**Hand-over after the visit to the power-line patrol crew**

They walk or drive the lines now and want to look at insulators and clamps from the air. They need a six-rotor inspection drone with a stabilised camera. We expect to sell 200 a year.

**Craft**
- 850 mm class, measured between opposite motors.
- It travels assembled on a van shelf: at most 1.4 m across the turning propellers and 450 mm high.
- Take-off mass 5.5 kg, with battery and camera.
- 22 N of thrust from each rotor, for gusts and climbing.
- At least 18 minutes of hover, with a fifth of the charge left.
- Their chargers are for six-cell lithium polymer packs, 22.2 V. The crew changes packs in the field without tools.
- Touchdown at up to 0.4 m/s on rough verges. The camera, held level, stays at least 50 mm off the ground.
- They fly in dry weather, but a shower can catch them on the way home.

**Camera**
- 1080p, with at least 15x zoom, steadied about three axes.
- It must look straight down with the nose 30° up, keep the horizon level in a 45° bank, and pan 130° each way.
- It turns at 150°/s when the operator asks for it.
- In hover, looking level and straight ahead, no part of the craft may show in a picture 60° wide and 35° high.

**Links**
- Their ground station uses 2.4 GHz for control and 5.8 GHz for video.

Processes and suppliers are open.

The designer's answer:

**What the numbers ask for**

The mass target is 5.5 kg, but my sum comes to about 6.3 kg: battery 1.9, gimbal and camera 1.15 with their damped plate, the rest frame, motors and electronics. I size for 6.3 kg. Hover then takes 62 N, or 10.3 N a rotor, and six rotors at 22 N give 132 N, 2.1 times the weight.

The landing case for the frame is 6 g: 371 N, or 185 N a leg.

**Six rotors on an 850 mm ring**

Neighbouring motors stand 425 mm apart. A 15-inch propeller (381 mm) leaves 44 mm between tips; a 17-inch one (432 mm) would overlap. The span is 850 + 381 = 1,231 mm. That fits the shelf, so the arms need no hinges.

One arm points straight ahead. The alternative, two arms forward, opens the view upward but puts an arm over each leg, where the leg's struts would run into the arm's clamp. With one arm ahead, each leg stands in a gap between arms. The price is a propeller in front: its far tip lies about 28° above the lens's horizon, and a 35° picture reaches 17.5°.

**Battery above, camera below**

The camera needs the space below, so the pack goes on top. Ideal hover power is √(10.3³/(2 × 1.225 × 0.114)) = 63 W a rotor, 375 W in all. At 47% overall efficiency that is 800 W, or 36 A. A 16 Ah pack with a fifth left gives 12.8/36 h = 21 minutes. A 12 Ah pack would save nearly 0.5 kg, but would land on 18 minutes with nothing left for wind or ageing.

Case and lid are printed PA12. Two straps draw the pack onto foam pads over solid rails, so the lid carries none of its weight. Four hook latches hold the lid.

**Arms and hub**

Each arm is a carbon tube, 25 mm outside and 23 mm inside. At 22 N the moment at the clamp's mouth is 22 × 279 = 6.1 N·m, which gives 14 MPa. The motor rises about 0.4 mm on a rigid root. An aluminium tube of this size is as stiff, but adds 24 g an arm.

Milled clamps hold the tubes between two 7075-T6 plates 57 mm apart. The upper plate is 1.5 mm thick. The lower is 3 mm, cut to a six-spoked wheel and pocketed to 1 mm. Carbon sheet would be lighter, but pocketing cuts its outer plies.

**Rotor motors**

At 22 N the ideal power is 195 W. With a figure of merit of two thirds, the shaft needs 293 W at 7,000 rpm, or 0.4 N·m. The bought 4708 motor set is rated at 0.4 and peaks at 0.6, so full thrust sits at its rating. Hover needs about half.

The propeller drives directly. The bell lifts the shaft by its head, and a clip under the lower 694 bearing passes the thrust into the base. A spring squeezed by 3 mm preloads the pair with about 8 N.

Each speed controller sits under its motor, pressed on a thermal pad. It is bought coated, since rain can come through the air slots above it. In the hub, three phase leads would have to run down every arm instead of two supply leads.

**Keeping the picture still**

Pan, roll and tilt are direct-drive motors, 0.12 N·m rated, each on 6800 bearings; gears would add backlash. The moving set has an inertia of about 0.003 kg·m². Reaching 150°/s in 0.1 s takes 0.003 × 26 = 0.08 N·m.

That leaves little for holding weight, so the axes are balanced. The camera stands 21 mm ahead of the pan axis, against the roll motor behind it. Centred under the axis, it would cost about 0.97 × 9.81 × 0.021 × sin 30° = 0.1 N·m with the craft tilted 30°. Steel plates in the idler balance the tilt motor, and the zoom block slides 1.5 mm each way to trim tilt.

A yoke holds the camera on both sides. A one-sided arm would save the idler, but would leave the tilt motor unbalanced.

Four silicone dampers of 3 N/mm carry the gimbal. Its natural frequency is √(12,000/1.15)/2π = 16 Hz, against 80 Hz for the rotors in hover. At 0.4 m/s the dampers give 5.0 mm of the 6 mm before a foam bumper.

**Legs**

Two fixed T-shaped legs of 20 mm carbon tube splay by 20°. Retracting legs would clear the side view, but need drives, and mass is already short. A 6 g landing on sliding skids puts about 17 N·m on each leg's 15 mm pin: 56 MPa in 6061-T6. The pin stands 18 mm deep in its bracket, so the cross bolt only keeps it from sliding out or turning.

**Making 200 a year**

Clamps, pods, bells and most gimbal parts are turned or milled from 6061-T6, tumbled and anodised. Lenses and pod covers (1,200 a year each) are moulded in polycarbonate, propellers in PA6-GF30 and feet in EPDM; the plastic ones have draft on their deep faces. Tray, lid and tees are printed. The camera shell is a sawn 6063-T6 extrusion, with its screw ports in the profile. The power, light and driver boards are made for this craft, and coated with acrylic lacquer, since a shower can reach them. Their sockets are masked, and the joints of the battery's leads are brushed over once soldered. Tubes, motor sets, bearings, the other electronics, dampers and latches are bought.

**Wires and antennas**

Supply and signal leads run inside the arm tubes. The gimbal's harness passes 7.5 mm bores in its shafts and covered ducts in its arms; end stops keep it from winding up. The compass sits behind the case, about 205 mm from the battery plug, centre to centre. The 2.4 GHz antenna hangs from the equipment deck's rear edge, the 5.8 GHz whip beside one leg.

**Assembly and service**

Each arm is built complete with motor, controller and light, then pushed into its clamp and plugged in. The upper plate follows with tray and socket, then legs, gimbal, battery and, last, propellers. An arm comes out by its root screws and two plugs, power and signal, once the upper plate is off. The gimbal's driver boards lie under screwed caps.

**Check against the brief**

- 850 mm class: met.
- 1.4 m across, 450 mm high: met, 1,231 and 408 mm.
- 5.5 kg: missed, about 6.3 kg. The pack and the plates are the first places to save, but would hardly recover all of it. Before release the buyer must accept 6.3 kg, or 0.8 kg must come off.
- 22 N a rotor: to be tested; the motor has no continuous margin there.
- 18 minutes: 21 calculated, to be tested.
- 22.2 V packs, changed without tools: met, with latches, straps and a pull plug.
- Touchdown at 0.4 m/s: 5.0 of 6 mm damper travel calculated; frame to be tested. At 0.5 m/s the travel is almost used up.
- Camera 50 mm off the ground: met, 66 mm, and 60 mm when the dampers reach their bumpers.
- Shower: missed. The craft's own boards and the speed controllers are coated, but motors, pods and the hub are open to the air, and the gimbal and camera have no seals. Water in the flight controller, the radio or a plug could bring the craft down. Rain covers that still let the hub cool, and seals for the gimbal and camera, have to be worked out. Before release all electronics in the hub, pods, gimbal and camera must be protected from water, and then pass a spray test with the rotors running.
- 1080p and 15x zoom: met, 18x.
- Straight down with the nose 30° up: met; it needs 120° and has 125° inside the stops.
- 45° bank and 130° pan: met, 85° and 150° usable.
- 150°/s: to be tested; the torque allows it.
- Clear picture ahead: met in hover. The propeller stays above it, and the front feet lie about 74° to the side, where the picture reaches 30°. The legs show when the camera looks sideways.
- Radio links: bands met, range to be tested.
- 200 a year: met by the processes chosen.

Two more weak spots. I estimate the first arm bending mode at 42 Hz, which the rotors cross at 2,500 rpm on starting; this is to be tested. The gimbal has no brakes, so the camera swings freely with the power off. On the van shelf the craft is set down over a foam block from its box, whose hollow takes the camera's lowest 18 mm and holds it still. While the craft is carried, the camera still swings between its stops; a clip to hold it has to be designed before release. The model shows the craft of about 6.3 kg, without rain covers, seals, clip or foam block.

design.py (build123d, millimetres) builds the pieces and their assembly, and ends with product, the parts list, where each made piece names the folder of its shop programs. Its other words: bodies: what moves as one, the first standing still; joins: how the copies of a body hold; joints: a tree, each at 0 in the pose drawn; after: joints that move first; holds_by: the pair that keeps a setting, or hand, or load; stops: copies that meet at the end of a range; cables: drawn only; order: each copy with the way it comes from, and how far; show: about six seconds of the product at work; comes_out: pulls right out; yearly: how many are made in a year; spec: the ratings, loads, sizes and flows of such a product; turn: leaves its place by turning; drives: what moves each axis; tools: tool points with their payload; balances: it walks, flies, swims or balances. Part 1 of 4:

FILE: design.py
"""Inspection hexacopter, 850 mm class, with a three-axis gimbal camera. The nose points to -y."""
import functools
import math

from build123d import *


# ---- Rotor ring
MOTOR_R = 425
ARMS = [270, 330, 30, 90, 150, 210]  # rotor 1 is the front one; 1, 3 and 5 turn clockwise
BLADES_AT = [-25, 68, 84, -3, 57, -23]
ARM_RISE, ARM_Z, POD_Z = 5, 330, 366
ARM_D, ARM_LENGTH, TUBE_WALL = 25, 280, 1
TUBE_IN = 3  # from the root clamp's inner face to the tube's end
LOCK_SLOT = (4.5, 3.1)  # long for the sawn tube's length, and close across the M3 lock screws, which set each rotor upright

# ---- Screws, fits and edges
PITCH = {2: 0.4, 2.5: 0.45, 3: 0.5, 4: 0.7}
CLEAR = {2: 2.4, 2.5: 2.9, 3: 3.4, 4: 4.5}
LEAD_IN, SLIT, GLUE_GAP, TUBE_PLAY, HEAD_PLAY, PRINT_PLAY = 0.4, 1.5, 0.05, 0.05, 0.25, 0.3
BELL_PRESS, CUP_PRESS, BEARING_PRESS, BUSH_PRESS, FOOT_PRESS = 0.02, 0.03, 0.01, 0.3, 0.8  # on the diameter
JOURNAL_PLAY, NECK_PLAY, SPIGOT_PLAY = 0.01, 0.03, 0.05  # only a bearing's outer ring is pressed; the shaft slips through the inner one
LINE_W, LINE_DEPTH = 0.8, 0.4  # turned lines round the motor cans

# ---- Hub stack, from the top down (z of each underside)
PLATE_T, LOWER_T = 1.5, 3
UPPER_Z, CLAMP_H, ARM_POST, DECK_POST, DAMPER_H = 348, 32, 25, 15, 20
LOWER_Z = UPPER_Z - CLAMP_H - ARM_POST - LOWER_T
DECK_Z = LOWER_Z - DECK_POST - PLATE_T
HANGER_Z = DECK_Z - DECK_POST - PLATE_T
FLOAT_Z = HANGER_Z - DAMPER_H - PLATE_T
HUB_R, HUB_HALF, LOBE_AT, LOBE_R, PLATE_CORNER = 126, 20, 114, 11, 4
LOBES = [300, 60, 120, 240]
UPPER_WINDOW, UPPER_WINDOW_AT = (90, 156, 16), 10  # under the battery, between the tray's rails
SIDE_WINDOW, SIDE_WINDOW_AT = (28, 104, 12), 73  # outside each rail
HUB_WINDOW_FROM, HUB_WINDOW_TO, HUB_EYE, SPOKE_W, POWER_SEAT = 35.5, 98, 56, 5, 9  # the lower plate is a wheel, whose middle carries the boards
POCKET_FROM, POCKET_FLOOR, POCKET_RIM, POCKET_CORNER = 86, 1, 2, 2.2  # its ring is pocketed from above, and drains into the windows
POST_RIB, LOBE_SEAT = 7, 15  # it keeps its full thickness under every post, nut and screw head
LEG_EAR, LEG_EAR_SLOPE = (80, 12, 11), 35  # length, height, and its middle outside the leg's axis
EDGE_SLOT, EDGE_SLOT_AT = (18, 5), (109, 24)
DECK, DECK_WINDOW, DECK_WINDOW_AT = (122, 206), (88, 84), 48
BUTTON_AT, BUTTON_D = (98, 0), 8
PLUG_AT, PANEL_SCREWS, PANEL_PAD = (33, -80), (-18, 18), (44, 16, 4.5)  # the battery's socket is screwed under the upper plate
SKY, SKY_POST, SKY_SEAT, SKY_LEAD_AT = (40, 26, 8), 35, 3, (-27, 98)  # satellite receiver and compass, behind the case and far from the power leads

# ---- Root clamp
CLAMP_IN, CLAMP_L, CLAMP_W = 100, 27, 36
CLAMP_HOLES = [(x, y) for x in (3, 22) for y in (-14.5, 14.5)]
CLAMP_WINDOW, CLAMP_WINDOW_AT, CLAMP_THREAD = (13, 26), 12.5, 7.5
COLLAR_D, COLLAR_L, COLLAR_LUG, COLLAR_PAD, COLLAR_RING = 31, 15, (22, 12), (7, 17.5), (27.5, 4)
ROOT_PINCH, ROOT_PINCH_SEAT, ROOT_SLIT, ROOT_RELIEF = (35.5, 18), 8.5, (2, 10), 6
ROOT_LOCK, ROOT_LOCK_SEAT, SPOT_D = 34, 20, 6

# ---- Pod and its socket
POD_D, POD_H, POD_WALL, POD_TOP, POD_EDGE = 62, 18.5, 1.2, 2, 0.8
POD_BOSS_W, POD_BOSS_IN, POD_BOSS_OUT = 24, 26, 34
NOSE_W, NOSE_OUT, NOSE_H, NOSE_VENT = 14, 33.5, 11, 4
COVER_SCREW_AT, COVER_BOSS_D, COVER_THREAD = 27, 6.5, 6
MOTOR_PCD, MOTOR_PILOT, MOTOR_PILOT_L, SHAFT_WELL = 25, 16.5, 1, (9, 4)
SOCKET_D, SOCKET_L, SOCKET_FLOOR, NECK_D, NECK_H, NECK_L = 29, 36, 11, 24, 17, 9
SPIGOT, SPIGOT_L, SOCKET_SCREW_AT = (10.5, 14.4, 3.2), 2, 8.2  # oblong, so that it clocks the pod
POD_WAY, WAY_D = (7.5, 12, 3), 9  # an XT30 plug passes the pod's cable way, and the small signal plugs the round ones
POD_BUSH_L, BUSH_WALL, LEAD_BUSH = 19, 0.5, (2, 12, 0.4)  # cable bushes: length, flange, flange thickness
SOCKET_LUG, SOCKET_PAD, SOCKET_PINCH_Z, SOCKET_PINCH, SOCKET_LOCK = (10, 21), (7, 16.5), -17.5, (-30, -16), -23
SOCKET_AT = TUBE_IN + ARM_LENGTH + SOCKET_FLOOR
COVER_T, COVER_CUP, COVER_DEPTH, COVER_FLAT, COVER_WALL, COVER_BLEND = 2, 47, 9, 18, 1.5, 0.6
COVER_VENT, COVER_VENTS = (20, 2.5), (-14, -8, -2)
LENS, LENS_AT, LENS_DEPTH, LENS_RIM, LENS_WALL = (17, 8), 25.5, 10, 1, 1.2
LIGHT_HOLES, LIGHT_Z, LIGHT_T = [(10, -8.5), (10, 8.5)], 2, 1
LIGHT_OUTLINE = [(5, -12), (22, -12), (28, -6), (28, 6), (22, 12), (5, 12)]
ESC, ESC_PAD, ESC_SQUEEZE = (33, 12, 7), (29, 11, 1.5), 0.3  # a strap presses the speed controller on its thermal pad
ISLAND, ISLAND_Z, STRAP_AT, STRAP_W, STRAP_T, STRAP_THREAD = (31, 11.2), -5, 9.5, 6, 1, 6  # its solid seat under the pod's roof
ESC_Z = ISLAND_Z - ESC_PAD[2] + ESC_SQUEEZE - ESC[2]

# ---- Rotor motor: 47 x 8 stator, 18 slots, 24 poles, 380 rpm/V, on two 694 bearings (4 x 11 x 4)
BELL_D, BELL_FROM, BELL_TOP, BELL_CEILING, BELL_BORE, BELL_LINES = 55, 3.5, 25, 23, 53, (21, 22.6)
BELL_WINDOWS, BELL_SPOKE, BELL_WINDOW_R = 6, 3, (13, 25)
SEAT_D, SEAT_Z, PROP_SCREW_AT = 23, 30, 6  # propeller seat: 4 mm pilot, two M3 12 mm apart
BASE_D, BASE_T, BASE_HUB, BASE_HUB_D, STEM_D, STEM_TOP = 50, 2, 5, 31, 15, 20
AIR_SLOT = (19.5, 7, 52)  # radius, width, degrees
STATOR_D, STATOR_Z, STATOR_H, RING_Z, RING_H, AIR_GAP = 47, 9, 8, 8, 10, 0.4
SHAFT_D, SHAFT_FROM, SHAFT_TO, SHAFT_HEAD, SHAFT_SHIM, ROTOR_SHIM = 4, -3.1, 38, (5.5, 1.5), (4.1, 5.6), 0.3
SPRING_D, SPRING_WIRE, SPRING_COILS, SPRING_FREE = 5.4, 0.5, 2, 6  # 2.7 N/mm: it preloads the bearings with 7 to 8.5 N over all tolerances
SPRING_FITTED = BELL_CEILING - STEM_TOP
HEAD_Z = SEAT_Z - SHAFT_HEAD[1]  # the bell lifts the shaft by its head
ROTOR_BEARING, ROTOR_BEARING_Z, ROTOR_CLIP = (4, 11, 4), (-MOTOR_PILOT_L, 16), (3.2, 7, 0.6)
ROTOR_CLIP_Z = ROTOR_BEARING_Z[0] - ROTOR_SHIM - ROTOR_CLIP[2]  # the shim keeps the clip off the bearing's outer ring
PROP_HUB_D, PROP_HUB_H, PROP_PARTING, PROP_WALL, PROP_BAR, BLADE_EDGE = 23, 9, 2, 2, 7, 0.8
CAP_D, CAP_H, CAP_FLOOR, CAP_RECESS = 36, 3, 1.5, 21
# 15 x 5.5 inch blade: radius, leading edge, trailing edge, height, angle, thickness. Its root is as wide as the hub: 15 MPa at full thrust
BLADE = [(4, 10.5, -10.5, PROP_PARTING, 0, 6), (12, 10, -10, PROP_PARTING, 0, 5.8), (20, 10, -11, 2, 8, 5.2), (29, 11, -15.5, 2.2, 17, 4.4),
         (40, 13, -21, 2.4, 20, 3.8), (54, 14, -23, 2.5, 19, 3.3),
         (72, 14, -21, 2.8, 16.5, 3.1), (94, 13, -18, 3.4, 13.5, 2.8), (118, 11, -15, 4.1, 11, 2.4), (142, 8.5, -12, 4.8, 9, 2), (163, 6, -9.5, 5.4, 8, 1.7),
         (178, 4, -7.5, 5.8, 7, 1.4), (186, 2, -6.5, 6, 7, 1.2), (190.5, -1, -6, 6.1, 7, 1.1)]

# ---- Battery case
CASE, CASE_CORNER, CASE_WALL, CASE_BEVEL, CASE_BLEND = (148, 180), 5, 1.4, (7, 9), 5
TRAY_FOOT, TRAY_FLOOR, TRAY_H, TRAY_PROUD, TRAY_WALL, TRAY_LIP, LID_H = 2, 1.5, 16, 1, 4, 3, 37.5
GUARD, GUARD_PROUD = (11, 11), 1.5
BLOCK_AT, BLOCK, BLOCK_H, BLOCK_FLUTE = 77, (8, 20), 26, (1.5, 0.8, 9)
LATCH_SCREWS, LATCH_PIVOT, LATCH_PIN, LATCH_LIFT, LATCH_OPEN = [(-4, 7.5), (4, 7.5)], (2.4, 17), 1.6, 2.5, 90
LATCH_BASE, HOOK = (5.5, 14), (2, 10)  # thickness and width
KEEPER, KEEPER_TOP, KEEPER_LIP = (5.5, 6, 7), 34, (1.8, 1.5)  # the hook's eye drops behind this lip
VENT_AT, VENT_Z = 39, 9
TRAY_SCREWS, TRAY_INSERT = [(x, y) for x in (-55, 55) for y in (-66, 66)], (3, 4, 4)  # M3 inserts in blind bosses
PACK, PACK_EDGE, PACK_Y, PACK_PLAY = (139, 157, 43), 8, 7, 1.5  # two stacks of six 8 Ah cells, 0.92 litres
PACK_PAD, PAD_AT, PAD_SQUEEZE, PAD_RAIL = (20, 120, 4), 50, 1.2, (24, 142)  # each pad lies over a solid rail that stands on the upper plate
BELT_W, BELT_T, BELT_LAP, BELT_AT, BELT_SLOT = 20, 1, 70, (-25, 39), (22, 3)  # two hook-and-loop straps draw the pack onto its pads
PACK_NOSE, PACK_NOSE_AT = (18, 14, 18), (-43, 17)  # fuse and outlet of the leads
GUIDE_AT, GUIDE_W, GUIDE_TOP, GUIDE_RAMP = 59, 8, 34, (5, 6)  # ramps lead the pack in, past the socket
BULKHEAD_T, BULKHEAD_TOP, END_PAD_W, END_PAD_FROM = 3, 28, 122, (8, 14)  # padded walls stop the pack at its front and its rear
NOSE_GAP, PLUG_GAP = (22, 21), (31, 13)  # where the front one passes the fuse and the plug: width, and from what height
BULKHEAD_RIBS, BULKHEAD_RIB = (-28, -9, 9), (2, 10.5)  # they brace it under the leads
TRAY_WINDOW, TRAY_WINDOW_AT = (68, 60), 36

# ---- Boards in the hub
STACK_HOLES = [(x, y) for x in (-22.5, 22.5) for y in (-22.5, 22.5)]  # 45 mm square, M3
POWER_PROP, POWER_POST, POWER_T, ARM_PLUG_AT = (36, -64), 6, 1.6, 52
POWER_OUTLINE = [(60, -35), (60, 35), (18, 60), (-18, 60), (-60, 35), (-60, -35), (-18, -60), (10, -66), (10, -90), (48, -90), (48, -50)]
FEEDS_AT, GIMBAL_FEED_AT, CONTROL_AT = [(-10, -38), (10, -38)], (13, -13), (32, -9)
POWER_Z = LOWER_Z + LOWER_T + POWER_POST
ARM_PLUG, ARM_PINS = (5.2, 10.2, 8), (5, 1.6)  # XT30: body, then pin spacing and size
MAIN_PLUG, MAIN_FLANGE, SOCKET_SPAN = (28, 12), (44, 4), (-14, 6)  # 150 A connector: body, its socket's flange, and that socket's bottom and top
PLUG_H, PLUG_GRIP, PLUG_LEADS, NOSE_RISE = 38, (29, 14, 2.5), (8.5, 16.5), 14  # height; finger hollows; its leads, which fall so far from the pack
LEAD_D, LEAD_PITCH, LEAD_AT, LEAD_HOLE = 6.5, 11, (33, -81), 4.6  # the 8 AWG leads, and where they meet the board
SOFT_D, SOFT_POST, PILOT_PLATE, PILOT_WINDOW, PILOT = 8, 20, 54, (26, 36), (38, 52, 17)
PILOT_Z = POWER_Z + POWER_T + SOFT_POST
RADIO, RADIO_FOOT, SMA_D = 16, 7, 6.35  # SMA socket, 1/4-36
VIDEO, VIDEO_AT, VIDEO_SCREWS = (26, 20, 18), 112, (-7, 7)
SMA_HOLE, SMA_THREAD, SMA_NUT = 6.5, 6.5, (8, 1.6)
DIPOLE, DIPOLE_AT, JACK = (9.5, 85), (-40, 96.5), (8, 11)  # the radio's antenna hangs from the deck's rear edge, clear of plates and pack

# ---- Landing gear (lengths along the leg, from the skid's axis)
LEG_SPLAY, SKID_X, SKID_L, LEG_D, FOOT_D, FOOT_L = 20, 210, 250, 20, 27, 18
LEG_FROM, LEG_L = 11, 230
TEE_D, TEE_HALF, TEE_TOP, TEE_EAR, TEE_EAR_H, TEE_CROSS, TEE_CROSS_H, TEE_SLIT = 25, 22, 40, (16, 16), 4, 32, 12.5, 2
SLEEVE_FROM, SLEEVE_STEP, SLEEVE_CONE, SLEEVE_SHOULDER, SLEEVE_TO, SLEEVE_SLIT = 188, 222, 244, 271, 289, 22
SLEEVE_D, SLEEVE_FULL, SLEEVE_NECK, SLEEVE_HOLLOW = 22.5, 25, 17, 15
LEG_PIN, LEG_PIN_BORE, LEG_BOLT = 15, 8, 277  # the sleeve's end stands 18 deep in the bracket, which takes the landing's moment
RING_D, RING_L, RING_LUG, RING_PINCH = 26, 15, (20, 10), 16
BRACKET, BRACKET_HOLES = (26, 38, 4), [(x, y) for x in (-8, 8) for y in (-14.5, 14.5)]
BRACKET_BOSS, BOSS_FLATS, BOSS_ROOT, WEDGE = 21, 19, 283.5, (-9, 13)
STRUT_D, STRUT_L, STRUT_THREAD = 7, UPPER_Z - LOWER_Z - LOWER_T, 6
BRACKET_X = SKID_X - (LOWER_Z - FOOT_D / 2) * math.tan(math.radians(LEG_SPLAY))
BRACKET_AT = (LOWER_Z - FOOT_D / 2) / math.cos(math.radians(LEG_SPLAY))

# ---- Gimbal mount
PAN_Y, CAM_AHEAD, CAM_Z = -24, 21, 112  # the camera stands ahead of the pan axis and balances the roll motor
DAMPERS = [(x, y) for x in (-76, 76) for y in (-53, 53)]
HANGERS = [(x, y) for x in (-51, 51) for y in (-53, 53)]  # 102 x 106 gimbal mount
DAMPER_D, DAMPER_CAP, DAMPER_PLATE, HANGER_WINDOW = 24, (26, 5.5, 1.5), (164, 120), (144, 86)
DAMPER_NECK, DAMPER_BORE, DAMPER_LIP, DAMPER_WALL = 13, 9.5, (18, 2), 2.5
SKIRT_H, SKIRT_WALL, SKIRT_TOP, SKIRT_LINE = 9, 1, 2.5, 2  # under the lower plate, round the catch
# A pin hangs from each cap, with a washer and a foam bumper at its foot: the bump stop, and the catch if the rubber tears.
# The dampers sag 0.9 mm, and 5.9 mm in a landing at 0.5 m/s.
DROP_PIN, DROP_GAP, BUMPER_T, CATCH = 6, 6, 3, (3.2, 16, 1)
DROP_PIN_L = DAMPER_H + 2 * (PLATE_T + DAMPER_LIP[1]) + DROP_GAP + BUMPER_T
FLOAT_WINDOW, FLOAT_WINDOW_AT, REAR_WINDOW, REAR_WINDOW_AT = (30, 76), 52, (54, 22), 39
BOX, BOX_Y, BOX_SCREWS = (62, 32, 13), -41, (-22, 22)
PAN_BASE_D, PAN_BASE_H, PAN_BASE_WALL, PAN_ISLAND = 52, 10, 1.5, (31, 20)

# ---- Gimbal joint, the same on all axes: 40 x 5 stator, 12 slots, 14 poles, two 6800 bearings (z from the cup's outer face)
CUP_D, CUP_H, CUP_FLOOR, CUP_BORE, PILOT_D, PILOT_L = 50, 12.5, 2, 45.8, 16, 4
CUP_HOLES = [(-12, -6), (-12, 6), (12, -5), (12, 5)]  # they fit one way only, which clocks the end stop
CAN_D, CAN_FROM, CAN_WEB, CAN_TO, CAN_BORE, CAN_LINE, PAN_LINE, CAN_STEM = 51, 13, (12, 16), 29.5, 47.5, 15.2, 22, 22
STOP_R, TOOTH_W, TOOTH_SWEEP, TOOTH_TO, TRACK_W, TRACK_TO = 23.7, 1, 12, 14.3, 1.5, 14.7  # a tooth on the cup runs in a track in the housing
TRAVEL = {"pan": 155, "roll": 90, "tilt": 130}  # each way, to the track's ends; the controller keeps 5 degrees inside them
LID_T, LID_SPIGOT, LID_THREAD, LID_PITCH, LID_RELIEF, LID_DISH = 2, 3.2, 48, 0.5, 1, (40, 0.8)  # the cap screws in, M48 x 0.5
LID_NOTCH, LID_NOTCH_AT = (3.1, 1.2), 23  # two in its rim take a face spanner with 3 mm pins
GIMBAL_STATOR, GIMBAL_RING = (40, 5.2, 5), (4.7, 6)
HOLLOW_D, HOLLOW_BORE, HOLLOW_FLANGE, HOLLOW_SPACER, GIMBAL_SHIM = 10, 7.5, (12.5, 1), (10.1, 12.5), 0.5
FLANGE_Z = HOLLOW_FLANGE[1] - PILOT_L  # the next link hangs on this flange
GIMBAL_BEARING, GIMBAL_BEARING_Z = (10, 19, 5), (4, 11)
# The nut is run down until the wave washer is flat, and backed off a tenth of a turn: 28 N at 1100 MPa, whatever the bearings' widths.
WAVE_FITTED, WAVE_PRESS, WAVE_STRIP = 0.3, 0.25, 0.25  # height, squeeze and strip
GIMBAL_NUT, NUT_PITCH, NUT_RELIEF = (12, 2), 0.5, (9.3, 15.6, 16.4)  # brass, M10 x 0.5; the thread's relief: diameter, from, to
GIMBAL_NUT_Z = CAN_WEB[1] + GIMBAL_SHIM
# The angle sensor lies beside the ring magnet, in 145 mT radial and 55 mT tangential; all steel near the ring is round about its axis.
ENCODER_RING, ENCODER_Z, SENSOR_AT = (9, 16, 4), 19, 11
HOLLOW_TO = ENCODER_Z + ENCODER_RING[2]
BAR_W, BAR_T, BAR_EDGE, BAR_BEND, BAR_PLAY = 22, 10, 1, 12, 0.1
DUCT_W, DUCT_DEPTH, DUCT_LID, DUCT_FROM = 5, 19, (7, 1), 25
# Each arm runs on solid into its housing, and is screwed to the web by two rows of screws; a channel between them leads the cables to the duct.
TAB_FROM, TAB_SEAT, TAB_SPOT, TAB_HOLES = 9, 6.5, 5, [(x, y) for x in (12.5, 19) for y in (-7, 7)]
CHANNEL_TO, CHANNEL_W, CHANNEL_R, CHANNEL_FLOOR, ARM_WINDOW_FROM = 24.5, 7, 2.2, 2.5, 19.5
DRIVER_R, DRIVER_EYE, DRIVER_CUT, DRIVER_T, DRIVER_LIFT = 22.3, 8.5, 7, 1, 3
DRIVER_HOLES, PHASE_HOLE, PHASE_D = [(2.5, -18), (2.5, 18)], (11, -13.6), 5.5
WEIGHTS, WEIGHT_T = 4, 1.5  # steel plates in the idler balance the tilt motor about the roll axis
ARM_BUS_AT, SHAFT_BUS_AT, PHASES_AT = (-7, 16), (-17, 1), (3, -11.8)  # sockets on the driver board
YOKE_Y, YOKE_BEVEL, YOKE_PAD, ROLL_Y = 67, 19, 32, 76
CRANK_KNEE, CRANK_DROP = 64, 52

# ---- Camera (z along the lens, y up)
CAM, CAM_BEVEL, CAM_ROUND, CAM_WALL, END_WALL, CAM_STEP = (86, 88), 11, 8, 1.3, 1.2, 0.3
CAM_FRONT, SHELL_FRONT, SHELL_BACK, CAM_BACK = 45, 33, -20, -40
TILT_AT, BACK_WALL = 3.5, 1.6  # the tilt axis runs through the camera's centre of mass
PORTS, PORT_D, PORT_SLIT = [(x, y) for x in (-34, 34) for y in (-35, 35)], 7, 2
SIDE_PAD, RAIL, RAIL_Z, RIDGE = (4, 21), (32, 2.5), (4, 25), [(-41.5, 34), (-41.5, 44), (-28, 44)]
WINDOW, WINDOW_R, WINDOW_DEPTH, BARREL_D = (62, 50), 7, 10, 40
FACE_INSET, FACE_STEP, FACE_SLOTS = 3.5, 1, [(35, 11, 3), (-34, 7, 3)]
BEZEL_RIB, BEZEL_RIB_AT, BEZEL_SEAM, WINDOW_PIT = (36, 0.8, 15), -11, (-24, 1), (25, -18, 3, 0.8)
ZOOM, ZOOM_FRONT, ZOOM_SCREWS = (44, 46, 58), 31, [(0, -15), (0, 15)]
CARRIER_W, CARRIER_T, CARRIER_BEND, CARRIER_TO, CARRIER_UP, CARRIER_HOLES = 26, 2.5, 2.5, 22, 2, [(-9, -4), (9, -4)]
CARRIER_EARS, EAR_AT, CAMERA_POST, FLOOR_PAD = (62, 14), (26, 15), 17, 8  # two posts tie the carrier's front to the shell
ZOOM_TRIM = 1.5  # the zoom block slides so far each way, to trim the tilt balance
CARRIER_Y = -ZOOM[1] / 2 - CARRIER_T
TIE_SEAT, IMU = 2, (16, 3, 16)
IMU_Y = CARRIER_Y - IMU[1] / 2

UP, DOWN = (Align.CENTER, Align.CENTER, Align.MIN), (Align.CENTER, Align.CENTER, Align.MAX)
CUT = Mode.SUBTRACT


def polar(r, angle, across=0):
    c, s = math.cos(math.radians(angle)), math.sin(math.radians(angle))
    return (r * c - across * s, r * s + across * c)


def facing(point, way):
    """A place whose z points along way."""
    return Location(Plane(point, z_dir=way))


def broken(corners):
    """An outline from corners (r, z), or (r, z, chamfer)."""
    points = []
    for before, here, after in zip(corners[-1:] + corners, corners, corners[1:] + corners[:1]):
        p = Vector(here[:2])
        points += [p + (Vector(q[:2]) - p).normalized() * here[2] for q in (before, after)] if len(here) > 2 else [p]
    return [(p.X, p.Y) for p in points]


def half_section(corners):
    with BuildSketch(Plane.XZ) as section:
        Polygon(*broken(corners), align=None)
    return section.sketch


def line_round(r, z):
    """The corners of a fine turned groove."""
    return [(r, z), (r - LINE_DEPTH, z), (r - LINE_DEPTH, z + LINE_W), (r, z + LINE_W)]


def drilled(d, depth):
    """A hole down from each of the current locations."""
    Cylinder(d / 2, depth, align=DOWN, mode=CUT)


def tapped(d, depth):
    """A blind thread, with its core hole three pitches deeper."""
    drilled(d, depth)
    drilled(d - PITCH[d], depth + 3 * PITCH[d])


def corners_near(sketch, test):
    return sketch.vertices().filter_by(lambda v: test(v.X, v.Y))


# ================================================================ Hub plates
def hub_outline(leg_ears):
    with BuildSketch() as outline:
        Polygon(*[polar(HUB_R, a, side * HUB_HALF) for a in sorted(ARMS) for side in (-1, 1)], align=None)
        with Locations(*[polar(LOBE_AT, a) for a in LOBES]):
            Circle(LOBE_R)
        if leg_ears:
            with PolarLocations(BRACKET_X + LEG_EAR[2], 2):
                Trapezoid(*LEG_EAR[:2], LEG_EAR_SLOPE, rotation=-90)
        fillet(outline.vertices(), PLATE_CORNER)
        with Locations(*[Pos(polar(EDGE_SLOT_AT[0], a, side * EDGE_SLOT_AT[1])) * Rot(0, 0, a + 90) for a in LOBES + [0, 180] * (not leg_ears)
                         for side in (-1, 1)]):
            SlotOverall(*EDGE_SLOT, mode=CUT)
    return outline.sketch


CLAMP_SCREWS = [polar(CLAMP_IN + x, a, y) for a in ARMS for x, y in CLAMP_HOLES]
DECK_POSTS = [polar(LOBE_AT, a) for a in LOBES]
LEG_STRUTS, BRACKET_BOLTS = [[(side * (BRACKET_X + x), y) for side in (1, -1) for x, y in row] for row in (BRACKET_HOLES[:2], BRACKET_HOLES[2:])]
VIDEO_HOLES = [polar(VIDEO_AT + x, ARMS[2]) for x in VIDEO_SCREWS]
HANGER_POSTS = [(x, y + PAN_Y) for x, y in HANGERS]
PAN_HOLES = [(y, x) for x, y in CUP_HOLES]
PANEL_HOLES = [(PLUG_AT[0] + x, PLUG_AT[1]) for x in PANEL_SCREWS]
SKY_HOLES = [(y, 0) for _, y in CLAMP_HOLES[2:]]  # the receiver's posts stand in for the rear clamp's outer screws
SKY_Y = CLAMP_IN + CLAMP_HOLES[2][0]
UPPER_SCREWS = [(x, y) for x, y in CLAMP_SCREWS + LEG_STRUTS if y < SKY_Y - 1]


def socket_opening():
    """Through the upper plate and the tray."""
    with BuildSketch() as opening:
        with Locations(PLUG_AT):
            RectangleRounded(MAIN_PLUG[0] + 2 * PRINT_PLAY, MAIN_PLUG[1] + 2 * PRINT_PLAY, 2 + PRINT_PLAY)
    return opening.sketch


def make_upper_plate():
    with BuildPart() as plate:
        extrude(hub_outline(False), PLATE_T)
        with BuildSketch():
            with Locations((0, UPPER_WINDOW_AT)):
                RectangleRounded(*UPPER_WINDOW)
            with GridLocations(2 * SIDE_WINDOW_AT, 0, 2, 1):
                RectangleRounded(*SIDE_WINDOW)
        extrude(amount=PLATE_T, mode=CUT)
        with Locations(*CLAMP_SCREWS, *LEG_STRUTS, *TRAY_SCREWS, *PANEL_HOLES):
            Hole(CLEAR[3] / 2)
        with Locations(DECK_POSTS[0]):
            Hole(SMA_HOLE / 2)
        with Locations(BUTTON_AT):
            Hole((BUTTON_D + 0.2) / 2)
        with Locations(SKY_LEAD_AT):
            Hole(WAY_D / 2)
        extrude(socket_opening(), PLATE_T, mode=CUT)
    return plate.part


def make_lower_plate():
    outward, side_flat, rib_at = (Align.MIN, Align.CENTER), polar(HUB_R, -30, HUB_HALF)[0], CLAMP_HOLES[1][1]
    with BuildPart() as plate:
        extrude(hub_outline(True), LOWER_T)
        with BuildSketch() as windows:
            Circle(HUB_WINDOW_TO)
            Circle(HUB_WINDOW_FROM, mode=CUT)
            with PolarLocations(0, len(ARMS)):
                Rectangle(HUB_R, SPOKE_W, align=outward, mode=CUT)
            with Locations(POWER_PROP):
                Circle(POWER_SEAT / 2, mode=CUT)
            fillet(windows.vertices(), PLATE_CORNER)
            Circle(HUB_EYE / 2)
        extrude(amount=LOWER_T, mode=CUT)
        with BuildSketch(Plane.XY.offset(POCKET_FLOOR)) as pockets:
            RegularPolygon(side_flat - POCKET_RIM, len(ARMS), major_radius=False, rotation=30)
            Circle(POCKET_FROM, mode=CUT)
            with PolarLocations(HUB_R - POCKET_RIM, len(ARMS), ARMS[0]):
                Rectangle(HUB_R, 2 * rib_at, align=outward, mode=CUT)
            with PolarLocations(0, len(ARMS)):
                Rectangle(HUB_R, SPOKE_W, align=outward, mode=CUT)
            with Locations(*[Rot(0, 0, a) * Pos(0, side * rib_at) for a in ARMS + [0, 180] for side in (-1, 1)], Rot(0, 0, ARMS[2])):
                Rectangle(2 * HUB_R, POST_RIB, align=outward, mode=CUT)
            with Locations(*DECK_POSTS):
                Circle(LOBE_SEAT / 2, mode=CUT)
            fillet(pockets.vertices(), POCKET_CORNER)
        extrude(amount=LOWER_T, mode=CUT)
        with Locations(*CLAMP_SCREWS, *DECK_POSTS, *LEG_STRUTS, *BRACKET_BOLTS, *STACK_HOLES, POWER_PROP, *VIDEO_HOLES):
            Hole(CLEAR[3] / 2)
    return plate.part


def make_equipment_deck():
    with BuildPart() as deck:
        with BuildSketch() as outline:
            Rectangle(*DECK)
            with Locations(*DECK_POSTS):
                Circle(LOBE_R - 2)
            fillet(outline.vertices(), PLATE_CORNER)
            with GridLocations(0, 2 * DECK_WINDOW_AT, 1, 2):
                RectangleRounded(*DECK_WINDOW, 2 * PLATE_CORNER, mode=CUT)
        extrude(amount=PLATE_T)
        with Locations(*DECK_POSTS, *HANGER_POSTS):
            Hole(CLEAR[3] / 2)
        with Locations(DIPOLE_AT):
            Hole(SMA_HOLE / 2)
    return deck.part


def damper_outline():
    with BuildSketch() as outline:
        Rectangle(*DAMPER_PLATE)
        with Locations(*DAMPERS):
            Circle(DAMPER_CAP[0] / 2)
        fillet(outline.vertices(), PLATE_CORNER)
    return outline.sketch


def make_upper_damper_plate():
    with BuildPart() as plate:
        extrude(damper_outline(), PLATE_T)
        with BuildSketch():
            RectangleRounded(*HANGER_WINDOW, 3 * PLATE_CORNER)
        extrude(amount=PLATE_T, mode=CUT)
        with Locations(*DAMPERS):
            Hole(DAMPER_NECK / 2)
        with Locations(*HANGERS):
            Hole(CLEAR[3] / 2)
    return plate.part


def make_lower_damper_plate():
    with BuildPart() as plate:
        extrude(damper_outline(), PLATE_T)
        with BuildSketch():
            with GridLocations(2 * FLOAT_WINDOW_AT, 0, 2, 1):
                RectangleRounded(*FLOAT_WINDOW, 2 * PLATE_CORNER)
            with Locations((0, REAR_WINDOW_AT)):
                RectangleRounded(*REAR_WINDOW, 2 * PLATE_CORNER)
        extrude(amount=PLATE_T, mode=CUT)
        Hole(WAY_D / 2)
        with Locations(*DAMPERS):
            Hole(DAMPER_NECK / 2)
        with Locations(*[(x, BOX_Y) for x in BOX_SCREWS]):
            Hole(CLEAR[3] / 2)
        with Locations(*PAN_HOLES):
            Hole(CLEAR[2.5] / 2)
    return plate.part


def make_controller_plate():
    with BuildPart() as plate:
        with BuildSketch():
            RectangleRounded(PILOT_PLATE, PILOT_PLATE, PLATE_CORNER)
            RectangleRounded(*PILOT_WINDOW, PLATE_CORNER, mode=CUT)
        extrude(amount=PLATE_T)
        with Locations(*STACK_HOLES):
            Hole(CLEAR[3] / 2)
    return plate.part


# ================================================================ Arm
RISING = Plane((0, 0, 0), x_dir=(0, 1, 0), z_dir=(math.cos(math.radians(ARM_RISE)), 0, math.sin(math.radians(ARM_RISE))))  # across the tube, z outward
CLAMP_TOP, CLAMP_MOUTH, ARM_SEAT = UPPER_Z - ARM_Z, CLAMP_L + COLLAR_L + COLLAR_RING[1], ARM_D + TUBE_PLAY
POD_FACE = Plane(RISING.z_dir * SOCKET_AT + (CLAMP_IN - MOTOR_R, 0, ARM_Z - POD_Z), RISING.x_dir, RISING.z_dir)  # where the socket meets the pod
ROOT_LOCK_ON_TUBE = ROOT_LOCK / RISING.z_dir.X + (ARM_D - TUBE_WALL) / 2 * math.tan(math.radians(ARM_RISE)) - TUBE_IN
POD_LOCK_ON_TUBE = SOCKET_AT + SOCKET_LOCK - TUBE_IN


def make_root_clamp():
    """Origin on the tube's axis, in the inner face."""
    with BuildPart() as clamp:
        with Locations((0, 0, CLAMP_TOP)):
            Box(2 * CLAMP_L, CLAMP_W, CLAMP_H, align=(Align.MIN, Align.CENTER, Align.MAX))
        split(bisect_by=RISING.offset(CLAMP_L), keep=Keep.BOTTOM)
        with BuildSketch(RISING.offset(CLAMP_L)) as collar:
            Circle(COLLAR_D / 2)
            Rectangle(*COLLAR_LUG, align=(Align.MIN, Align.CENTER))
            Rectangle(*COLLAR_PAD, align=(Align.CENTER, Align.MIN))
            fillet(corners_near(collar, lambda x, y: abs(math.hypot(x, y) - COLLAR_D / 2) < 0.01 and abs(y) > 1), 3.1)
            fillet(corners_near(collar, lambda x, y: x > COLLAR_LUG[0] - 1), 2)
        extrude(amount=COLLAR_L)
        with Locations(RISING.offset(CLAMP_L + COLLAR_L)):
            Cylinder(COLLAR_RING[0] / 2, COLLAR_RING[1], align=UP)
        with Locations((CLAMP_L, 0, CLAMP_TOP)):
            Box(CLAMP_L, CLAMP_W, CLAMP_H, align=(Align.MAX, Align.CENTER, Align.MIN), mode=CUT)
        with BuildSketch(RISING.offset(CLAMP_L)):  # frees the collar's two jaws from the block
            with Locations((ROOT_RELIEF, 0)):
                Rectangle(CLAMP_W, 2 * CLAMP_H, align=(Align.MIN, Align.CENTER))
        extrude(amount=SLIT, mode=CUT)
        with Locations(RISING.offset(CLAMP_MOUTH)):
            drilled(ARM_SEAT, CLAMP_MOUTH - TUBE_IN)
            drilled(ARM_D - 3, 2 * CLAMP_L)
            Cone(ARM_SEAT / 2, ARM_SEAT / 2 + LEAD_IN, LEAD_IN, align=DOWN, mode=CUT)
        for plane, middle in ((Plane.XY, 0), (Plane.XZ, CLAMP_TOP - CLAMP_H / 2)):
            with BuildSketch(plane):
                with Locations((CLAMP_WINDOW_AT, middle)):
                    RectangleRounded(*CLAMP_WINDOW, 4.5)
            extrude(amount=CLAMP_W, both=True, mode=CUT)
        with Locations(*[(x, y, CLAMP_TOP) for x, y in CLAMP_HOLES], *[facing((x, y, CLAMP_TOP - CLAMP_H), (0, 0, -1)) for x, y in CLAMP_HOLES]):
            tapped(3, CLAMP_THREAD)
        with BuildSketch(Plane.XZ.offset(-COLLAR_LUG[0])):
            with Locations(polar(CLAMP_L + COLLAR_L, ARM_RISE)):
                SlotOverall(2 * COLLAR_L, ROOT_SLIT[0], rotation=ARM_RISE)
        extrude(amount=ROOT_SLIT[1], mode=CUT)
        with Locations((*ROOT_PINCH, ROOT_PINCH_SEAT), (ROOT_LOCK, 0, ROOT_LOCK_SEAT)):
            Cylinder(SPOT_D / 2, CLAMP_H, align=UP, mode=CUT)
            drilled(3, COLLAR_LUG[1] + 1)
        with Locations((*ROOT_PINCH, ROOT_PINCH_SEAT)):
            drilled(CLEAR[3], COLLAR_LUG[1] / 2 - 0.5)
    return clamp.part


def carbon_tube(d, length, holes=(), slots=()):
    """Roll-wrapped carbon-fibre tube along z, centreless ground to h9, with its cross holes along x and its slots on +x."""
    with BuildPart() as tube:
        with BuildSketch():
            Circle(d / 2)
            Circle(d / 2 - TUBE_WALL, mode=CUT)
        extrude(amount=length)
        for z in holes:
            with Locations(facing((d / 2, 0, z), (1, 0, 0))):
                drilled(CLEAR[3], d)
        for z in slots:
            with BuildSketch(Plane.YZ):
                with Locations((0, z)):
                    SlotOverall(*LOCK_SLOT, rotation=90)
            extrude(amount=d, mode=CUT)
    return tube.part


def make_arm_tube():
    return carbon_tube(ARM_D, ARM_LENGTH, slots=(ROOT_LOCK_ON_TUBE, POD_LOCK_ON_TUBE))


def make_pod_socket():
    """x along the tube, from the face that meets the pod."""
    with BuildPart() as socket:
        with BuildSketch(Plane.YZ.offset(-SOCKET_L)) as ring:
            Circle(SOCKET_D / 2)
            Rectangle(*SOCKET_LUG, align=(Align.CENTER, Align.MAX))
            Rectangle(*SOCKET_PAD, align=(Align.CENTER, Align.MIN))
            fillet(corners_near(ring, lambda x, y: -SOCKET_D / 2 < y < SOCKET_D / 2 and abs(x) < SOCKET_LUG[0]), 3.1)
            fillet(corners_near(ring, lambda x, y: y < 1 - SOCKET_LUG[1]), 2)
        extrude(amount=SOCKET_L - NECK_L)
        with BuildSketch(Plane.YZ):
            Circle(NECK_D / 2)
            Rectangle(NECK_D + 1, NECK_H, mode=Mode.INTERSECT)
        extrude(amount=-NECK_L)
        with BuildSketch(Plane.YZ):
            RectangleRounded(SPIGOT[0] - SPIGOT_PLAY, SPIGOT[1] - SPIGOT_PLAY, SPIGOT[2])
        extrude(amount=SPIGOT_L)
        chamfer(socket.faces().sort_by(Axis.X)[-1].edges(), LEAD_IN)
        with BuildSketch(Plane.YZ):
            RectangleRounded(*POD_WAY)
        extrude(amount=SOCKET_L, both=True, mode=CUT)
        with Locations(facing((-SOCKET_L, 0, 0), (-1, 0, 0))):
            drilled(ARM_SEAT, SOCKET_L - SOCKET_FLOOR)
            Cone(ARM_SEAT / 2, ARM_SEAT / 2 + LEAD_IN, LEAD_IN, align=DOWN, mode=CUT)
        with Locations(*[facing((0, side * SOCKET_SCREW_AT, 0), (1, 0, 0)) for side in (-1, 1)]):
            drilled(CLEAR[3], SOCKET_FLOOR)
        with Locations((0, 0, 0.7 - ARM_D / 2)):
            Box(3 * SOCKET_L, SLIT, SOCKET_LUG[1], align=DOWN, mode=CUT)
        with Locations(*[facing((x, SOCKET_LUG[0] / 2, SOCKET_PINCH_Z), (0, 1, 0)) for x in SOCKET_PINCH]):
            drilled(CLEAR[3], SOCKET_LUG[0] / 2)
            drilled(3, SOCKET_LUG[0])
        with Locations((SOCKET_LOCK, 0, SOCKET_PAD[1])):
            drilled(3, SOCKET_PAD[1])
    return socket.part


def pod_outline(nose, boss=POD_BOSS_OUT):
    with BuildSketch() as outline:
        Circle(POD_D / 2)
        Rectangle(boss, POD_BOSS_W, align=(Align.MAX, Align.CENTER))
        if nose:
            Rectangle(NOSE_OUT, NOSE_W, align=(Align.MIN, Align.CENTER))
        fillet(corners_near(outline, lambda x, y: abs(math.hypot(x, y) - POD_D / 2) < 0.01 and y), 3.2)
    return outline.sketch


COVER_SCREWS = [(0, -COVER_SCREW_AT), (0, COVER_SCREW_AT)]
MOTOR_SCREWS = [polar(MOTOR_PCD / 2, 45 + 90 * k) for k in range(4)]
STRAP_SCREWS = [(0, -STRAP_AT), (0, STRAP_AT)]


def air_slots():
    """Four curved slots under the windings, for air and the phase leads."""
    radius, width, sweep_angle = AIR_SLOT
    with BuildSketch() as slots:
        for k in range(4):
            SlotArc(Edge.make_circle(radius, start_angle=90 * k - sweep_angle / 2, end_angle=90 * k + sweep_angle / 2), width)
    return slots.sketch


def make_pod():
    """Origin on the motor's axis, in the top face; x points outward."""
    with BuildPart() as pod:
        extrude(pod_outline(False), -POD_H)
        chamfer(pod.edges().group_by(Axis.Z)[-1], POD_EDGE)
        extrude(pod_outline(True).moved(Pos(0, 0, -POD_H)), NOSE_H)
        split(bisect_by=POD_FACE, keep=Keep.TOP)
        with BuildSketch(Plane.XY.offset(-POD_H)) as room:
            Circle(POD_D / 2 - POD_WALL)
            with Locations((-POD_BOSS_IN, 0)):
                Rectangle(POD_D, POD_D, align=(Align.MAX, Align.CENTER), mode=CUT)
            with Locations(*COVER_SCREWS):
                Circle(COVER_BOSS_D / 2, mode=CUT)
            fillet(corners_near(room, lambda x, y: x < POD_D / 4 and abs(math.hypot(x, y) - POD_D / 2 + POD_WALL) < 0.01), 3.2)
        extrude(amount=POD_H - POD_TOP, mode=CUT)
        with BuildSketch(Plane.XY.offset(ISLAND_Z)) as island:
            Circle(ISLAND[0] / 2)
            Rectangle(POD_D, ISLAND[1], mode=Mode.INTERSECT)
            SlotCenterToCenter(2 * STRAP_AT, STRAP_W, rotation=90)
            fillet(corners_near(island, lambda x, y: abs(x) < STRAP_W and abs(y) < ISLAND[1] / 2 + 0.01), 3.2)
        extrude(amount=-ISLAND_Z - POD_TOP)
        with Locations(*[facing((x, y, ESC_Z), (0, 0, -1)) for x, y in STRAP_SCREWS]):
            Cylinder(STRAP_W / 2, ISLAND_Z - ESC_Z, align=DOWN)
            tapped(2.5, STRAP_THREAD)
        drilled(MOTOR_PILOT, MOTOR_PILOT_L + 0.2)
        drilled(*SHAFT_WELL)
        with Locations(*MOTOR_SCREWS):
            drilled(CLEAR[3], POD_TOP)
        extrude(air_slots(), POD_TOP, dir=(0, 0, -1), mode=CUT)
        with Locations(*[facing((x, y, -POD_H), (0, 0, -1)) for x, y in COVER_SCREWS]):
            tapped(2.5, COVER_THREAD)
        with Locations(facing((NOSE_OUT, 0, NOSE_H / 2 - POD_H), (1, 0, 0))):
            drilled(NOSE_VENT, NOSE_H)
        for size, depth in ((SPIGOT, SPIGOT_L + 0.5), (POD_WAY, NECK_L)):
            with BuildSketch(POD_FACE):
                RectangleRounded(*size)
            extrude(amount=depth, mode=CUT)
        with Locations(POD_FACE.reverse()):
            with GridLocations(2 * SOCKET_SCREW_AT, 0, 2, 1):
                drilled(3, NECK_L)
    return pod.part


def make_controller_strap():
    with BuildPart() as strap:
        with BuildSketch():
            SlotCenterToCenter(2 * STRAP_AT, STRAP_W, rotation=90)
        extrude(amount=STRAP_T)
        with Locations(*STRAP_SCREWS):
            Hole(CLEAR[2.5] / 2)
    return strap.part


def cover_cup(inset):
    with BuildSketch() as cup:
        Circle(COVER_CUP / 2 - inset)
        with Locations((COVER_FLAT - inset, 0)):
            Rectangle(POD_D, POD_D, align=(Align.MIN, Align.CENTER), mode=CUT)
        fillet(corners_near(cup, lambda x, y: x > 0), 4 - inset)
    return cup.sketch

def make_pod_cover():
    """Origin in the face that meets the pod."""
    with BuildPart() as cover:
        extrude(pod_outline(True, POD_D / 2), -COVER_T)
        extrude(cover_cup(0), COVER_DEPTH, dir=(0, 0, -1), taper=3)
        fillet(cover.edges().group_by(Axis.Z)[0], COVER_WALL + COVER_BLEND)
        fillet(cover.faces().filter_by(Plane.XY).sort_by(Axis.Z)[1].inner_wires()[0].edges(), COVER_BLEND)
        extrude(cover_cup(COVER_WALL), COVER_DEPTH - COVER_WALL, dir=(0, 0, -1), taper=3, mode=CUT)
        fillet(cover.edges().filter_by_position(Axis.Z, COVER_WALL - COVER_DEPTH - 0.01, COVER_WALL - COVER_DEPTH + 0.01), COVER_BLEND)
        with Locations(*[(x, y, COVER_WALL - COVER_DEPTH) for x, y in LIGHT_HOLES]):
            Cone(2.5, 2.3, LIGHT_Z + COVER_DEPTH - COVER_WALL, align=UP)
        fillet(cover.edges(Select.LAST).group_by(Axis.Z)[0], COVER_BLEND)
        with Locations(*[(x, y, LIGHT_Z) for x, y in LIGHT_HOLES]):
            Cone(0.8, 0.9, LIGHT_Z + COVER_DEPTH - COVER_WALL, align=DOWN, mode=CUT)
        for grow, depth in ((0.1, COVER_T), (LENS_RIM + 0.1, LENS_RIM)):
            with BuildSketch():
                with Locations((LENS_AT, 0)):
                    SlotOverall(LENS[0] + 2 * grow, LENS[1] + 2 * grow, rotation=90)
            extrude(amount=-depth, mode=CUT)
        with BuildSketch(Plane.XY.offset(-COVER_DEPTH)):
            with Locations(*[(x, 0) for x in COVER_VENTS]):
                SlotOverall(*COVER_VENT, rotation=90)
        extrude(amount=COVER_WALL, mode=CUT)
        with Locations(*COVER_SCREWS):
            Hole(CLEAR[2.5] / 2)
    return cover.part


def make_lens():
    with BuildPart() as lens:
        with BuildSketch():
            SlotOverall(*LENS, rotation=90)
        extrude(amount=-LENS_DEPTH, taper=2)
        fillet(lens.edges().group_by(Axis.Z)[0], 3)
        with BuildSketch():
            SlotOverall(LENS[0] + 2 * LENS_RIM, LENS[1] + 2 * LENS_RIM, rotation=90)
        extrude(amount=-LENS_RIM)
        with BuildPart(mode=CUT) as hollow:
            with BuildSketch():
                SlotOverall(LENS[0] - 2 * LENS_WALL, LENS[1] - 2 * LENS_WALL, rotation=90)
            extrude(amount=LENS_WALL - LENS_DEPTH, taper=2)
            fillet(hollow.edges().group_by(Axis.Z)[0], 3 - LENS_WALL)
    return lens.part


def bare_board(outline, thickness, holes):
    with BuildPart() as board:
        extrude(outline, thickness)
        for x, y, d in holes:
            with Locations((x, y)):
                Hole(d / 2)
    return board.part


def polygon(corners):
    with BuildSketch() as outline:
        Polygon(*corners, align=None)
    return outline.sketch


def make_light_board():
    return bare_board(polygon(LIGHT_OUTLINE), LIGHT_T, [(x, y, 2.4) for x, y in LIGHT_HOLES])


# ================================================================ Rotor motor (z from the pod's top face)
def motor_base_section():
    seat, rib, (low, high), width = (ROTOR_BEARING[1] - BEARING_PRESS) / 2, ROTOR_BEARING[1] / 2 - 0.75, ROTOR_BEARING_Z, ROTOR_BEARING[2]
    pilot, stem, foot = MOTOR_PILOT / 2 - GLUE_GAP, STEM_D / 2 - GLUE_GAP, -MOTOR_PILOT_L
    return [(seat, foot, LEAD_IN), (pilot, foot, LEAD_IN), (pilot, 0), (BASE_D / 2, 0, LEAD_IN), (BASE_D / 2, BASE_T, LEAD_IN), (BASE_HUB_D / 2, BASE_T),
            (BASE_HUB_D / 2, BASE_HUB),
            (stem + 1.5, BASE_HUB), (stem + 1.5, STATOR_Z), (stem, STATOR_Z), (stem, STEM_TOP, LEAD_IN), (seat, STEM_TOP, LEAD_IN), (seat, high), (rib, high),
            (rib, low + width), (seat, low + width)]


def make_motor_base():
    with BuildPart() as base:
        revolve(half_section(motor_base_section()), Axis.Z)
        extrude(air_slots(), BASE_T, dir=(0, 0, 1), mode=CUT)
        with Locations(*MOTOR_SCREWS):
            Hole(3 / 2)
    return base.part


def bell_section():
    outer, ledge, sink = BELL_D / 2, BELL_BORE / 2 - 1, SHAFT_HEAD[0] / 2 + HEAD_PLAY
    return [(BELL_BORE / 2, BELL_FROM, 0.3), (outer, BELL_FROM, 0.3), *[p for z in BELL_LINES for p in line_round(outer, z)], (outer, BELL_TOP, 1.2),
            (SEAT_D / 2, BELL_TOP), (SEAT_D / 2, SEAT_Z, LEAD_IN), (sink, SEAT_Z), (sink, HEAD_Z), (SHAFT_D / 2, HEAD_Z), (SHAFT_D / 2, BELL_CEILING),
            (ledge, BELL_CEILING), (ledge, RING_Z + RING_H), (BELL_BORE / 2, RING_Z + RING_H)]


def make_bell():
    with BuildPart() as bell:
        revolve(half_section(bell_section()), Axis.Z)
        with BuildSketch(Plane.XY.offset(BELL_CEILING)) as windows:
            Circle(BELL_WINDOW_R[1])
            Circle(BELL_WINDOW_R[0], mode=CUT)
            with PolarLocations(BELL_D / 4, BELL_WINDOWS):
                Rectangle(BELL_D / 2, BELL_SPOKE, mode=CUT)
            fillet(windows.vertices(), 2.2)
        extrude(amount=BELL_TOP - BELL_CEILING, mode=CUT)
        with GridLocations(2 * PROP_SCREW_AT, 0, 2, 1):
            Hole(3 / 2)
    return bell.part


def motor_shaft_section(stock=0):
    """With so much grinding stock on journal, seat and pilot."""
    journal, tight, pilot = [(SHAFT_D + fit) / 2 + stock for fit in (-JOURNAL_PLAY, BELL_PRESS, -0.1)]
    groove, head, clip_top = ROTOR_CLIP[0] / 2, SHAFT_HEAD[0] / 2, ROTOR_CLIP_Z + ROTOR_CLIP[2]
    clip_bottom = ROTOR_CLIP_Z - 0.05
    return [(0, SHAFT_FROM), (journal, SHAFT_FROM, LEAD_IN), (journal, clip_bottom), (groove, clip_bottom), (groove, clip_top), (journal, clip_top),
            (journal, BELL_CEILING - 1), (tight, BELL_CEILING), (tight, HEAD_Z), (head, HEAD_Z), (head, SEAT_Z - 0.2), (pilot, SEAT_Z - 0.2),
            (pilot, SHAFT_TO, LEAD_IN), (0, SHAFT_TO)]


def make_motor_shaft():
    with BuildPart() as shaft:
        revolve(half_section(motor_shaft_section()), Axis.Z)
    return shaft.part


def make_motor_spring():
    return make_ring(SPRING_D - 2 * SPRING_WIRE, SPRING_D, SPRING_FITTED)


def blade_section(x, lead, trail, height, angle, thickness):
    """A flat-bottomed aerofoil with blunt edges."""
    def spot(share, lift):
        y = lead + (trail - lead) * share
        return Vector(x, y, height + y * math.tan(math.radians(angle)) + lift)
    back = [spot(share, BLADE_EDGE / 2 + (thickness - BLADE_EDGE) * rise) for share, rise in ((0, 0), (0.08, 0.5), (0.33, 1), (0.67, 0.7), (1, 0))]
    under = [back[-1], spot(1, -BLADE_EDGE / 2), spot(0, -BLADE_EDGE / 2), back[0]]
    return Face(Wire([Edge.make_spline(back, parameters=[0, 0.15, 0.42, 0.72, 1]), *[Edge.make_line(a, b) for a, b in zip(under, under[1:])]]))


@functools.cache
def make_propeller_ccw():
    r = PROP_HUB_D / 2
    with BuildPart() as propeller:
        blade = loft([blade_section(*row) for row in BLADE], mode=Mode.PRIVATE)
        revolve(half_section([(0, 0), (r - 0.1, 0), (r, PROP_PARTING), (r - 0.2, PROP_HUB_H), (0, PROP_HUB_H)]), Axis.Z)
        with PolarLocations(0, 2):
            add(blade)
        Hole(SHAFT_D / 2)
        with GridLocations(2 * PROP_SCREW_AT, 0, 2, 1):
            Hole(CLEAR[3] / 2)
        with BuildSketch() as cores:  # they keep the hub's wall even
            Circle(r - PROP_WALL)
            Rectangle(PROP_HUB_D, PROP_BAR, mode=CUT)
            fillet(cores.vertices(), 1)
        extrude(amount=PROP_HUB_H - PROP_WALL, taper=1.5, mode=CUT)
    return propeller.part


def make_propeller_cw():
    with BuildPart() as propeller:
        add(mirror(make_propeller_ccw(), Plane.XZ, mode=Mode.PRIVATE))
    return propeller.part


def propeller_cap_section():
    return [(0, 0), (CAP_D / 2, 0, 0.6), (CAP_D / 2, CAP_H, 0.8), (CAP_D / 2 - 3, CAP_H), (CAP_D / 2 - 3, CAP_H - 0.6), (CAP_RECESS / 2, CAP_H - 0.6),
            (CAP_RECESS / 2, CAP_FLOOR), (0, CAP_FLOOR)]


def make_propeller_cap():
    with BuildPart() as cap:
        revolve(half_section(propeller_cap_section()), Axis.Z)
        with GridLocations(2 * PROP_SCREW_AT, 0, 2, 1):
            Hole(CLEAR[3] / 2)
    return cap.part


# ================================================================ Battery case
def case_plan(grow, z=0):
    with BuildSketch(Plane.XY.offset(z)) as plan:
        Rectangle(CASE[0] + 2 * grow, CASE[1] + 2 * grow)
        chamfer(plan.vertices(), max(CASE_CORNER + 0.6 * grow, 1))
    return plan.sketch


def lid_form(grow, top):
    """The lid's body, so much larger all round and so high."""
    shoulder = LID_H - CASE_BEVEL[1] + grow / 3
    slope = CASE_BEVEL[0] / CASE_BEVEL[1]
    with BuildPart() as form:
        loft([case_plan(grow), case_plan(grow, shoulder), case_plan(grow - slope * (top - shoulder), top)], ruled=True)
        fillet(form.edges().filter_by_position(Axis.Z, shoulder - 0.01, shoulder + 0.01), CASE_BLEND + grow)
    return form.part


def guard_corners():
    with BuildSketch() as corners:
        with GridLocations(*CASE, 2, 2):
            Rectangle(2 * GUARD[0], 2 * GUARD[1])
    return corners.sketch


def latch_blocks():
    with BuildSketch() as blocks:
        with GridLocations(CASE[0] + BLOCK[0] - 2, 2 * BLOCK_AT, 2, 2):
            Rectangle(BLOCK[0] + 2, BLOCK[1])
        chamfer(corners_near(blocks, lambda x, y: abs(x) > CASE[0] / 2), 3)
    return blocks.sketch


BLOCKS = [Rot(0, 0, a) * Pos(CASE[0] / 2 + BLOCK[0], side * BLOCK_AT) for a in (0, 180) for side in (-1, 1)]  # x outward from each one's face
PACK_Z = TRAY_FOOT + TRAY_FLOOR + PACK_PAD[2] - PAD_SQUEEZE
PACK_STOPS = [PACK_Y + side * (PACK[1] / 2 + PACK_PLAY) for side in (-1, 1)]


def belt_outline(grow):
    """Round the pack, down at 45 degrees from its lower edges, and under the tray's floor; so much larger all round."""
    half, top, knee = PACK[0] / 2, PACK_Z + PACK[2], PACK_Z + PACK_EDGE * (2 - math.sqrt(2))
    foot = half - knee + TRAY_FOOT
    with BuildSketch(Plane.XZ) as outline:
        Polygon((foot, TRAY_FOOT), (half, knee), (half, top), (-half, top), (-half, knee), (-foot, TRAY_FOOT), align=None)
        fillet(corners_near(outline, lambda x, z: abs(x) > half - 0.01), PACK_EDGE)
        fillet(corners_near(outline, lambda x, z: z < TRAY_FOOT + 0.01), TRAY_FLOOR)
        if grow:
            offset(amount=grow)
    return outline.sketch


def front_stop(width, low, plug_from):
    """Across the pack's front face, from that height up, with gaps for its fuse and for the plug."""
    with BuildSketch() as face:
        with Locations((0, low)):
            Rectangle(width, BULKHEAD_TOP - low, align=(Align.CENTER, Align.MIN))
        for x, gap, z in ((PACK_NOSE_AT[0], *NOSE_GAP), (PLUG_AT[0], PLUG_GAP[0], plug_from)):
            with Locations((x, z)):
                RectangleRounded(gap, BULKHEAD_TOP, 1, align=(Align.CENTER, Align.MIN), mode=CUT)
    return face.sketch


def make_battery_tray():
    """z from the upper plate's top face."""
    floor, front, (stop, rear) = TRAY_FOOT + TRAY_FLOOR, TRAY_WALL - TRAY_PROUD - CASE[1] / 2, PACK_STOPS
    with BuildPart() as tray:
        extrude(case_plan(TRAY_PROUD, TRAY_FOOT), TRAY_H - TRAY_FOOT)
        extrude((case_plan(GUARD_PROUD + 0.5) & guard_corners()).moved(Pos(0, 0, TRAY_FOOT)), TRAY_H - TRAY_FOOT)
        extrude(latch_blocks(), TRAY_H)
        with Locations((0, 0, TRAY_H / 2)):
            with GridLocations(CASE[0] + BLOCK[0] - 2, 2 * BLOCK_AT + BLOCK[1], 2, 2):
                Box(BLOCK_FLUTE[0], 2 * BLOCK_FLUTE[1], BLOCK_FLUTE[2], mode=CUT)
        with GridLocations(2 * PAD_AT, 0, 2, 1):
            Box(*PAD_RAIL, TRAY_FOOT, align=UP)
        extrude(case_plan(-CASE_WALL - PRINT_PLAY, TRAY_H), TRAY_LIP)
        extrude(case_plan(TRAY_PROUD - TRAY_WALL, floor), TRAY_H + TRAY_LIP, mode=CUT)
        with BuildSketch(Plane.XY.offset(floor)):  # thinner walls between the corners
            Rectangle(CASE[0] - 2, 2 * BLOCK_AT - BLOCK[1])
            Rectangle(CASE[0] - 2 * GUARD[0], CASE[1] / 2 - 1, align=(Align.CENTER, Align.MIN))
        extrude(amount=TRAY_H - floor - 2, mode=CUT)
        for side in (-1, 1):
            with BuildSketch(Plane.YZ.offset(side * GUIDE_AT)):
                Polygon((front, floor), (stop, floor), (stop, GUIDE_TOP - GUIDE_RAMP[1]), (stop - GUIDE_RAMP[0], GUIDE_TOP), (front, GUIDE_TOP), align=None)
            extrude(amount=GUIDE_W / 2, both=True)
        extrude(Plane.XZ.offset(-stop) * front_stop(2 * GUIDE_AT, floor, floor), BULKHEAD_T, dir=(0, -1, 0))
        with Locations(*[(x, front, floor) for x in BULKHEAD_RIBS]):
            Box(BULKHEAD_RIB[0], stop - front, BULKHEAD_RIB[1] - floor, align=(Align.CENTER, Align.MIN, Align.MIN))
        with Locations((0, rear, TRAY_H)):  # the lid's wall backs this one
            Box(END_PAD_W, CASE[1] / 2 - CASE_WALL - PRINT_PLAY - rear, BULKHEAD_TOP - TRAY_H, align=(Align.CENTER, Align.MIN, Align.MIN))
        with BuildSketch(Plane.XY.offset(TRAY_FOOT)):  # air for the pack
            with GridLocations(0, 2 * TRAY_WINDOW_AT, 1, 2):
                RectangleRounded(*TRAY_WINDOW, 6)
        extrude(amount=TRAY_FLOOR, mode=CUT)
        with BuildPart(mode=CUT):
            for y in BELT_AT:
                extrude((belt_outline(BELT_SLOT[1]) - belt_outline(0)).moved(Pos(0, y)), BELT_SLOT[0] / 2, both=True)
            split(bisect_by=Plane.XY.offset(floor), keep=Keep.BOTTOM)
        with Locations(PLUG_AT):
            Box(*PANEL_PAD, align=UP)
        extrude(socket_opening(), PANEL_PAD[2], mode=CUT)
        with Locations(*[(x, y, PANEL_PAD[2]) for x, y in PANEL_HOLES]):
            drilled(CLEAR[3], PANEL_PAD[2])
        with Locations(*TRAY_SCREWS):
            Cylinder(5, TRAY_INSERT[2] + 1, align=UP)
            Cylinder(TRAY_INSERT[1] / 2, TRAY_INSERT[2] + 0.2, align=UP, mode=CUT)
        with Locations(*[facing((side * VENT_AT, -CASE[1] / 2 - TRAY_PROUD - 3, VENT_Z), (0, -1, 0)) for side in (-1, 1)]):
            Cylinder(5.5, 3, align=DOWN)
            drilled(7, 2)
            drilled(4, 3 + TRAY_WALL)
        with Locations(*[block * facing((0, y, z), (1, 0, 0)) for block in BLOCKS for y, z in LATCH_SCREWS]):
            drilled(1.7, 9.5)
    return tray.part


def make_battery_lid():
    with BuildPart() as lid:
        add(lid_form(GUARD_PROUD, LID_H + 0.6))
        extrude(guard_corners(), 2 * LID_H, mode=Mode.INTERSECT)
        add(lid_form(0, LID_H))
        extrude(latch_blocks(), BLOCK_H)
        add(lid_form(-CASE_WALL, LID_H - CASE_WALL), mode=CUT)
        with Locations(*BLOCKS):
            with Locations((0, 0, KEEPER_TOP - TRAY_H)):
                Box(*KEEPER, align=(Align.MIN, Align.CENTER, Align.MAX))
            with Locations((KEEPER[0], 0, KEEPER_TOP - TRAY_H)):
                Box(KEEPER_LIP[0], KEEPER[1], KEEPER_LIP[1], align=(Align.MAX, Align.CENTER, Align.MIN))
            with Locations((-2.5, 0, 2)):  # hollow from inside
                Box(BLOCK[0], BLOCK[1] - 6, BLOCK_H - 4, align=(Align.MAX, Align.CENTER, Align.MIN), mode=CUT)
    return lid.part


def make_battery_pad():
    with BuildPart() as pad:
        with BuildSketch():
            RectangleRounded(*PACK_PAD[:2], 3)
        extrude(amount=PACK_PAD[2])
    return pad.part
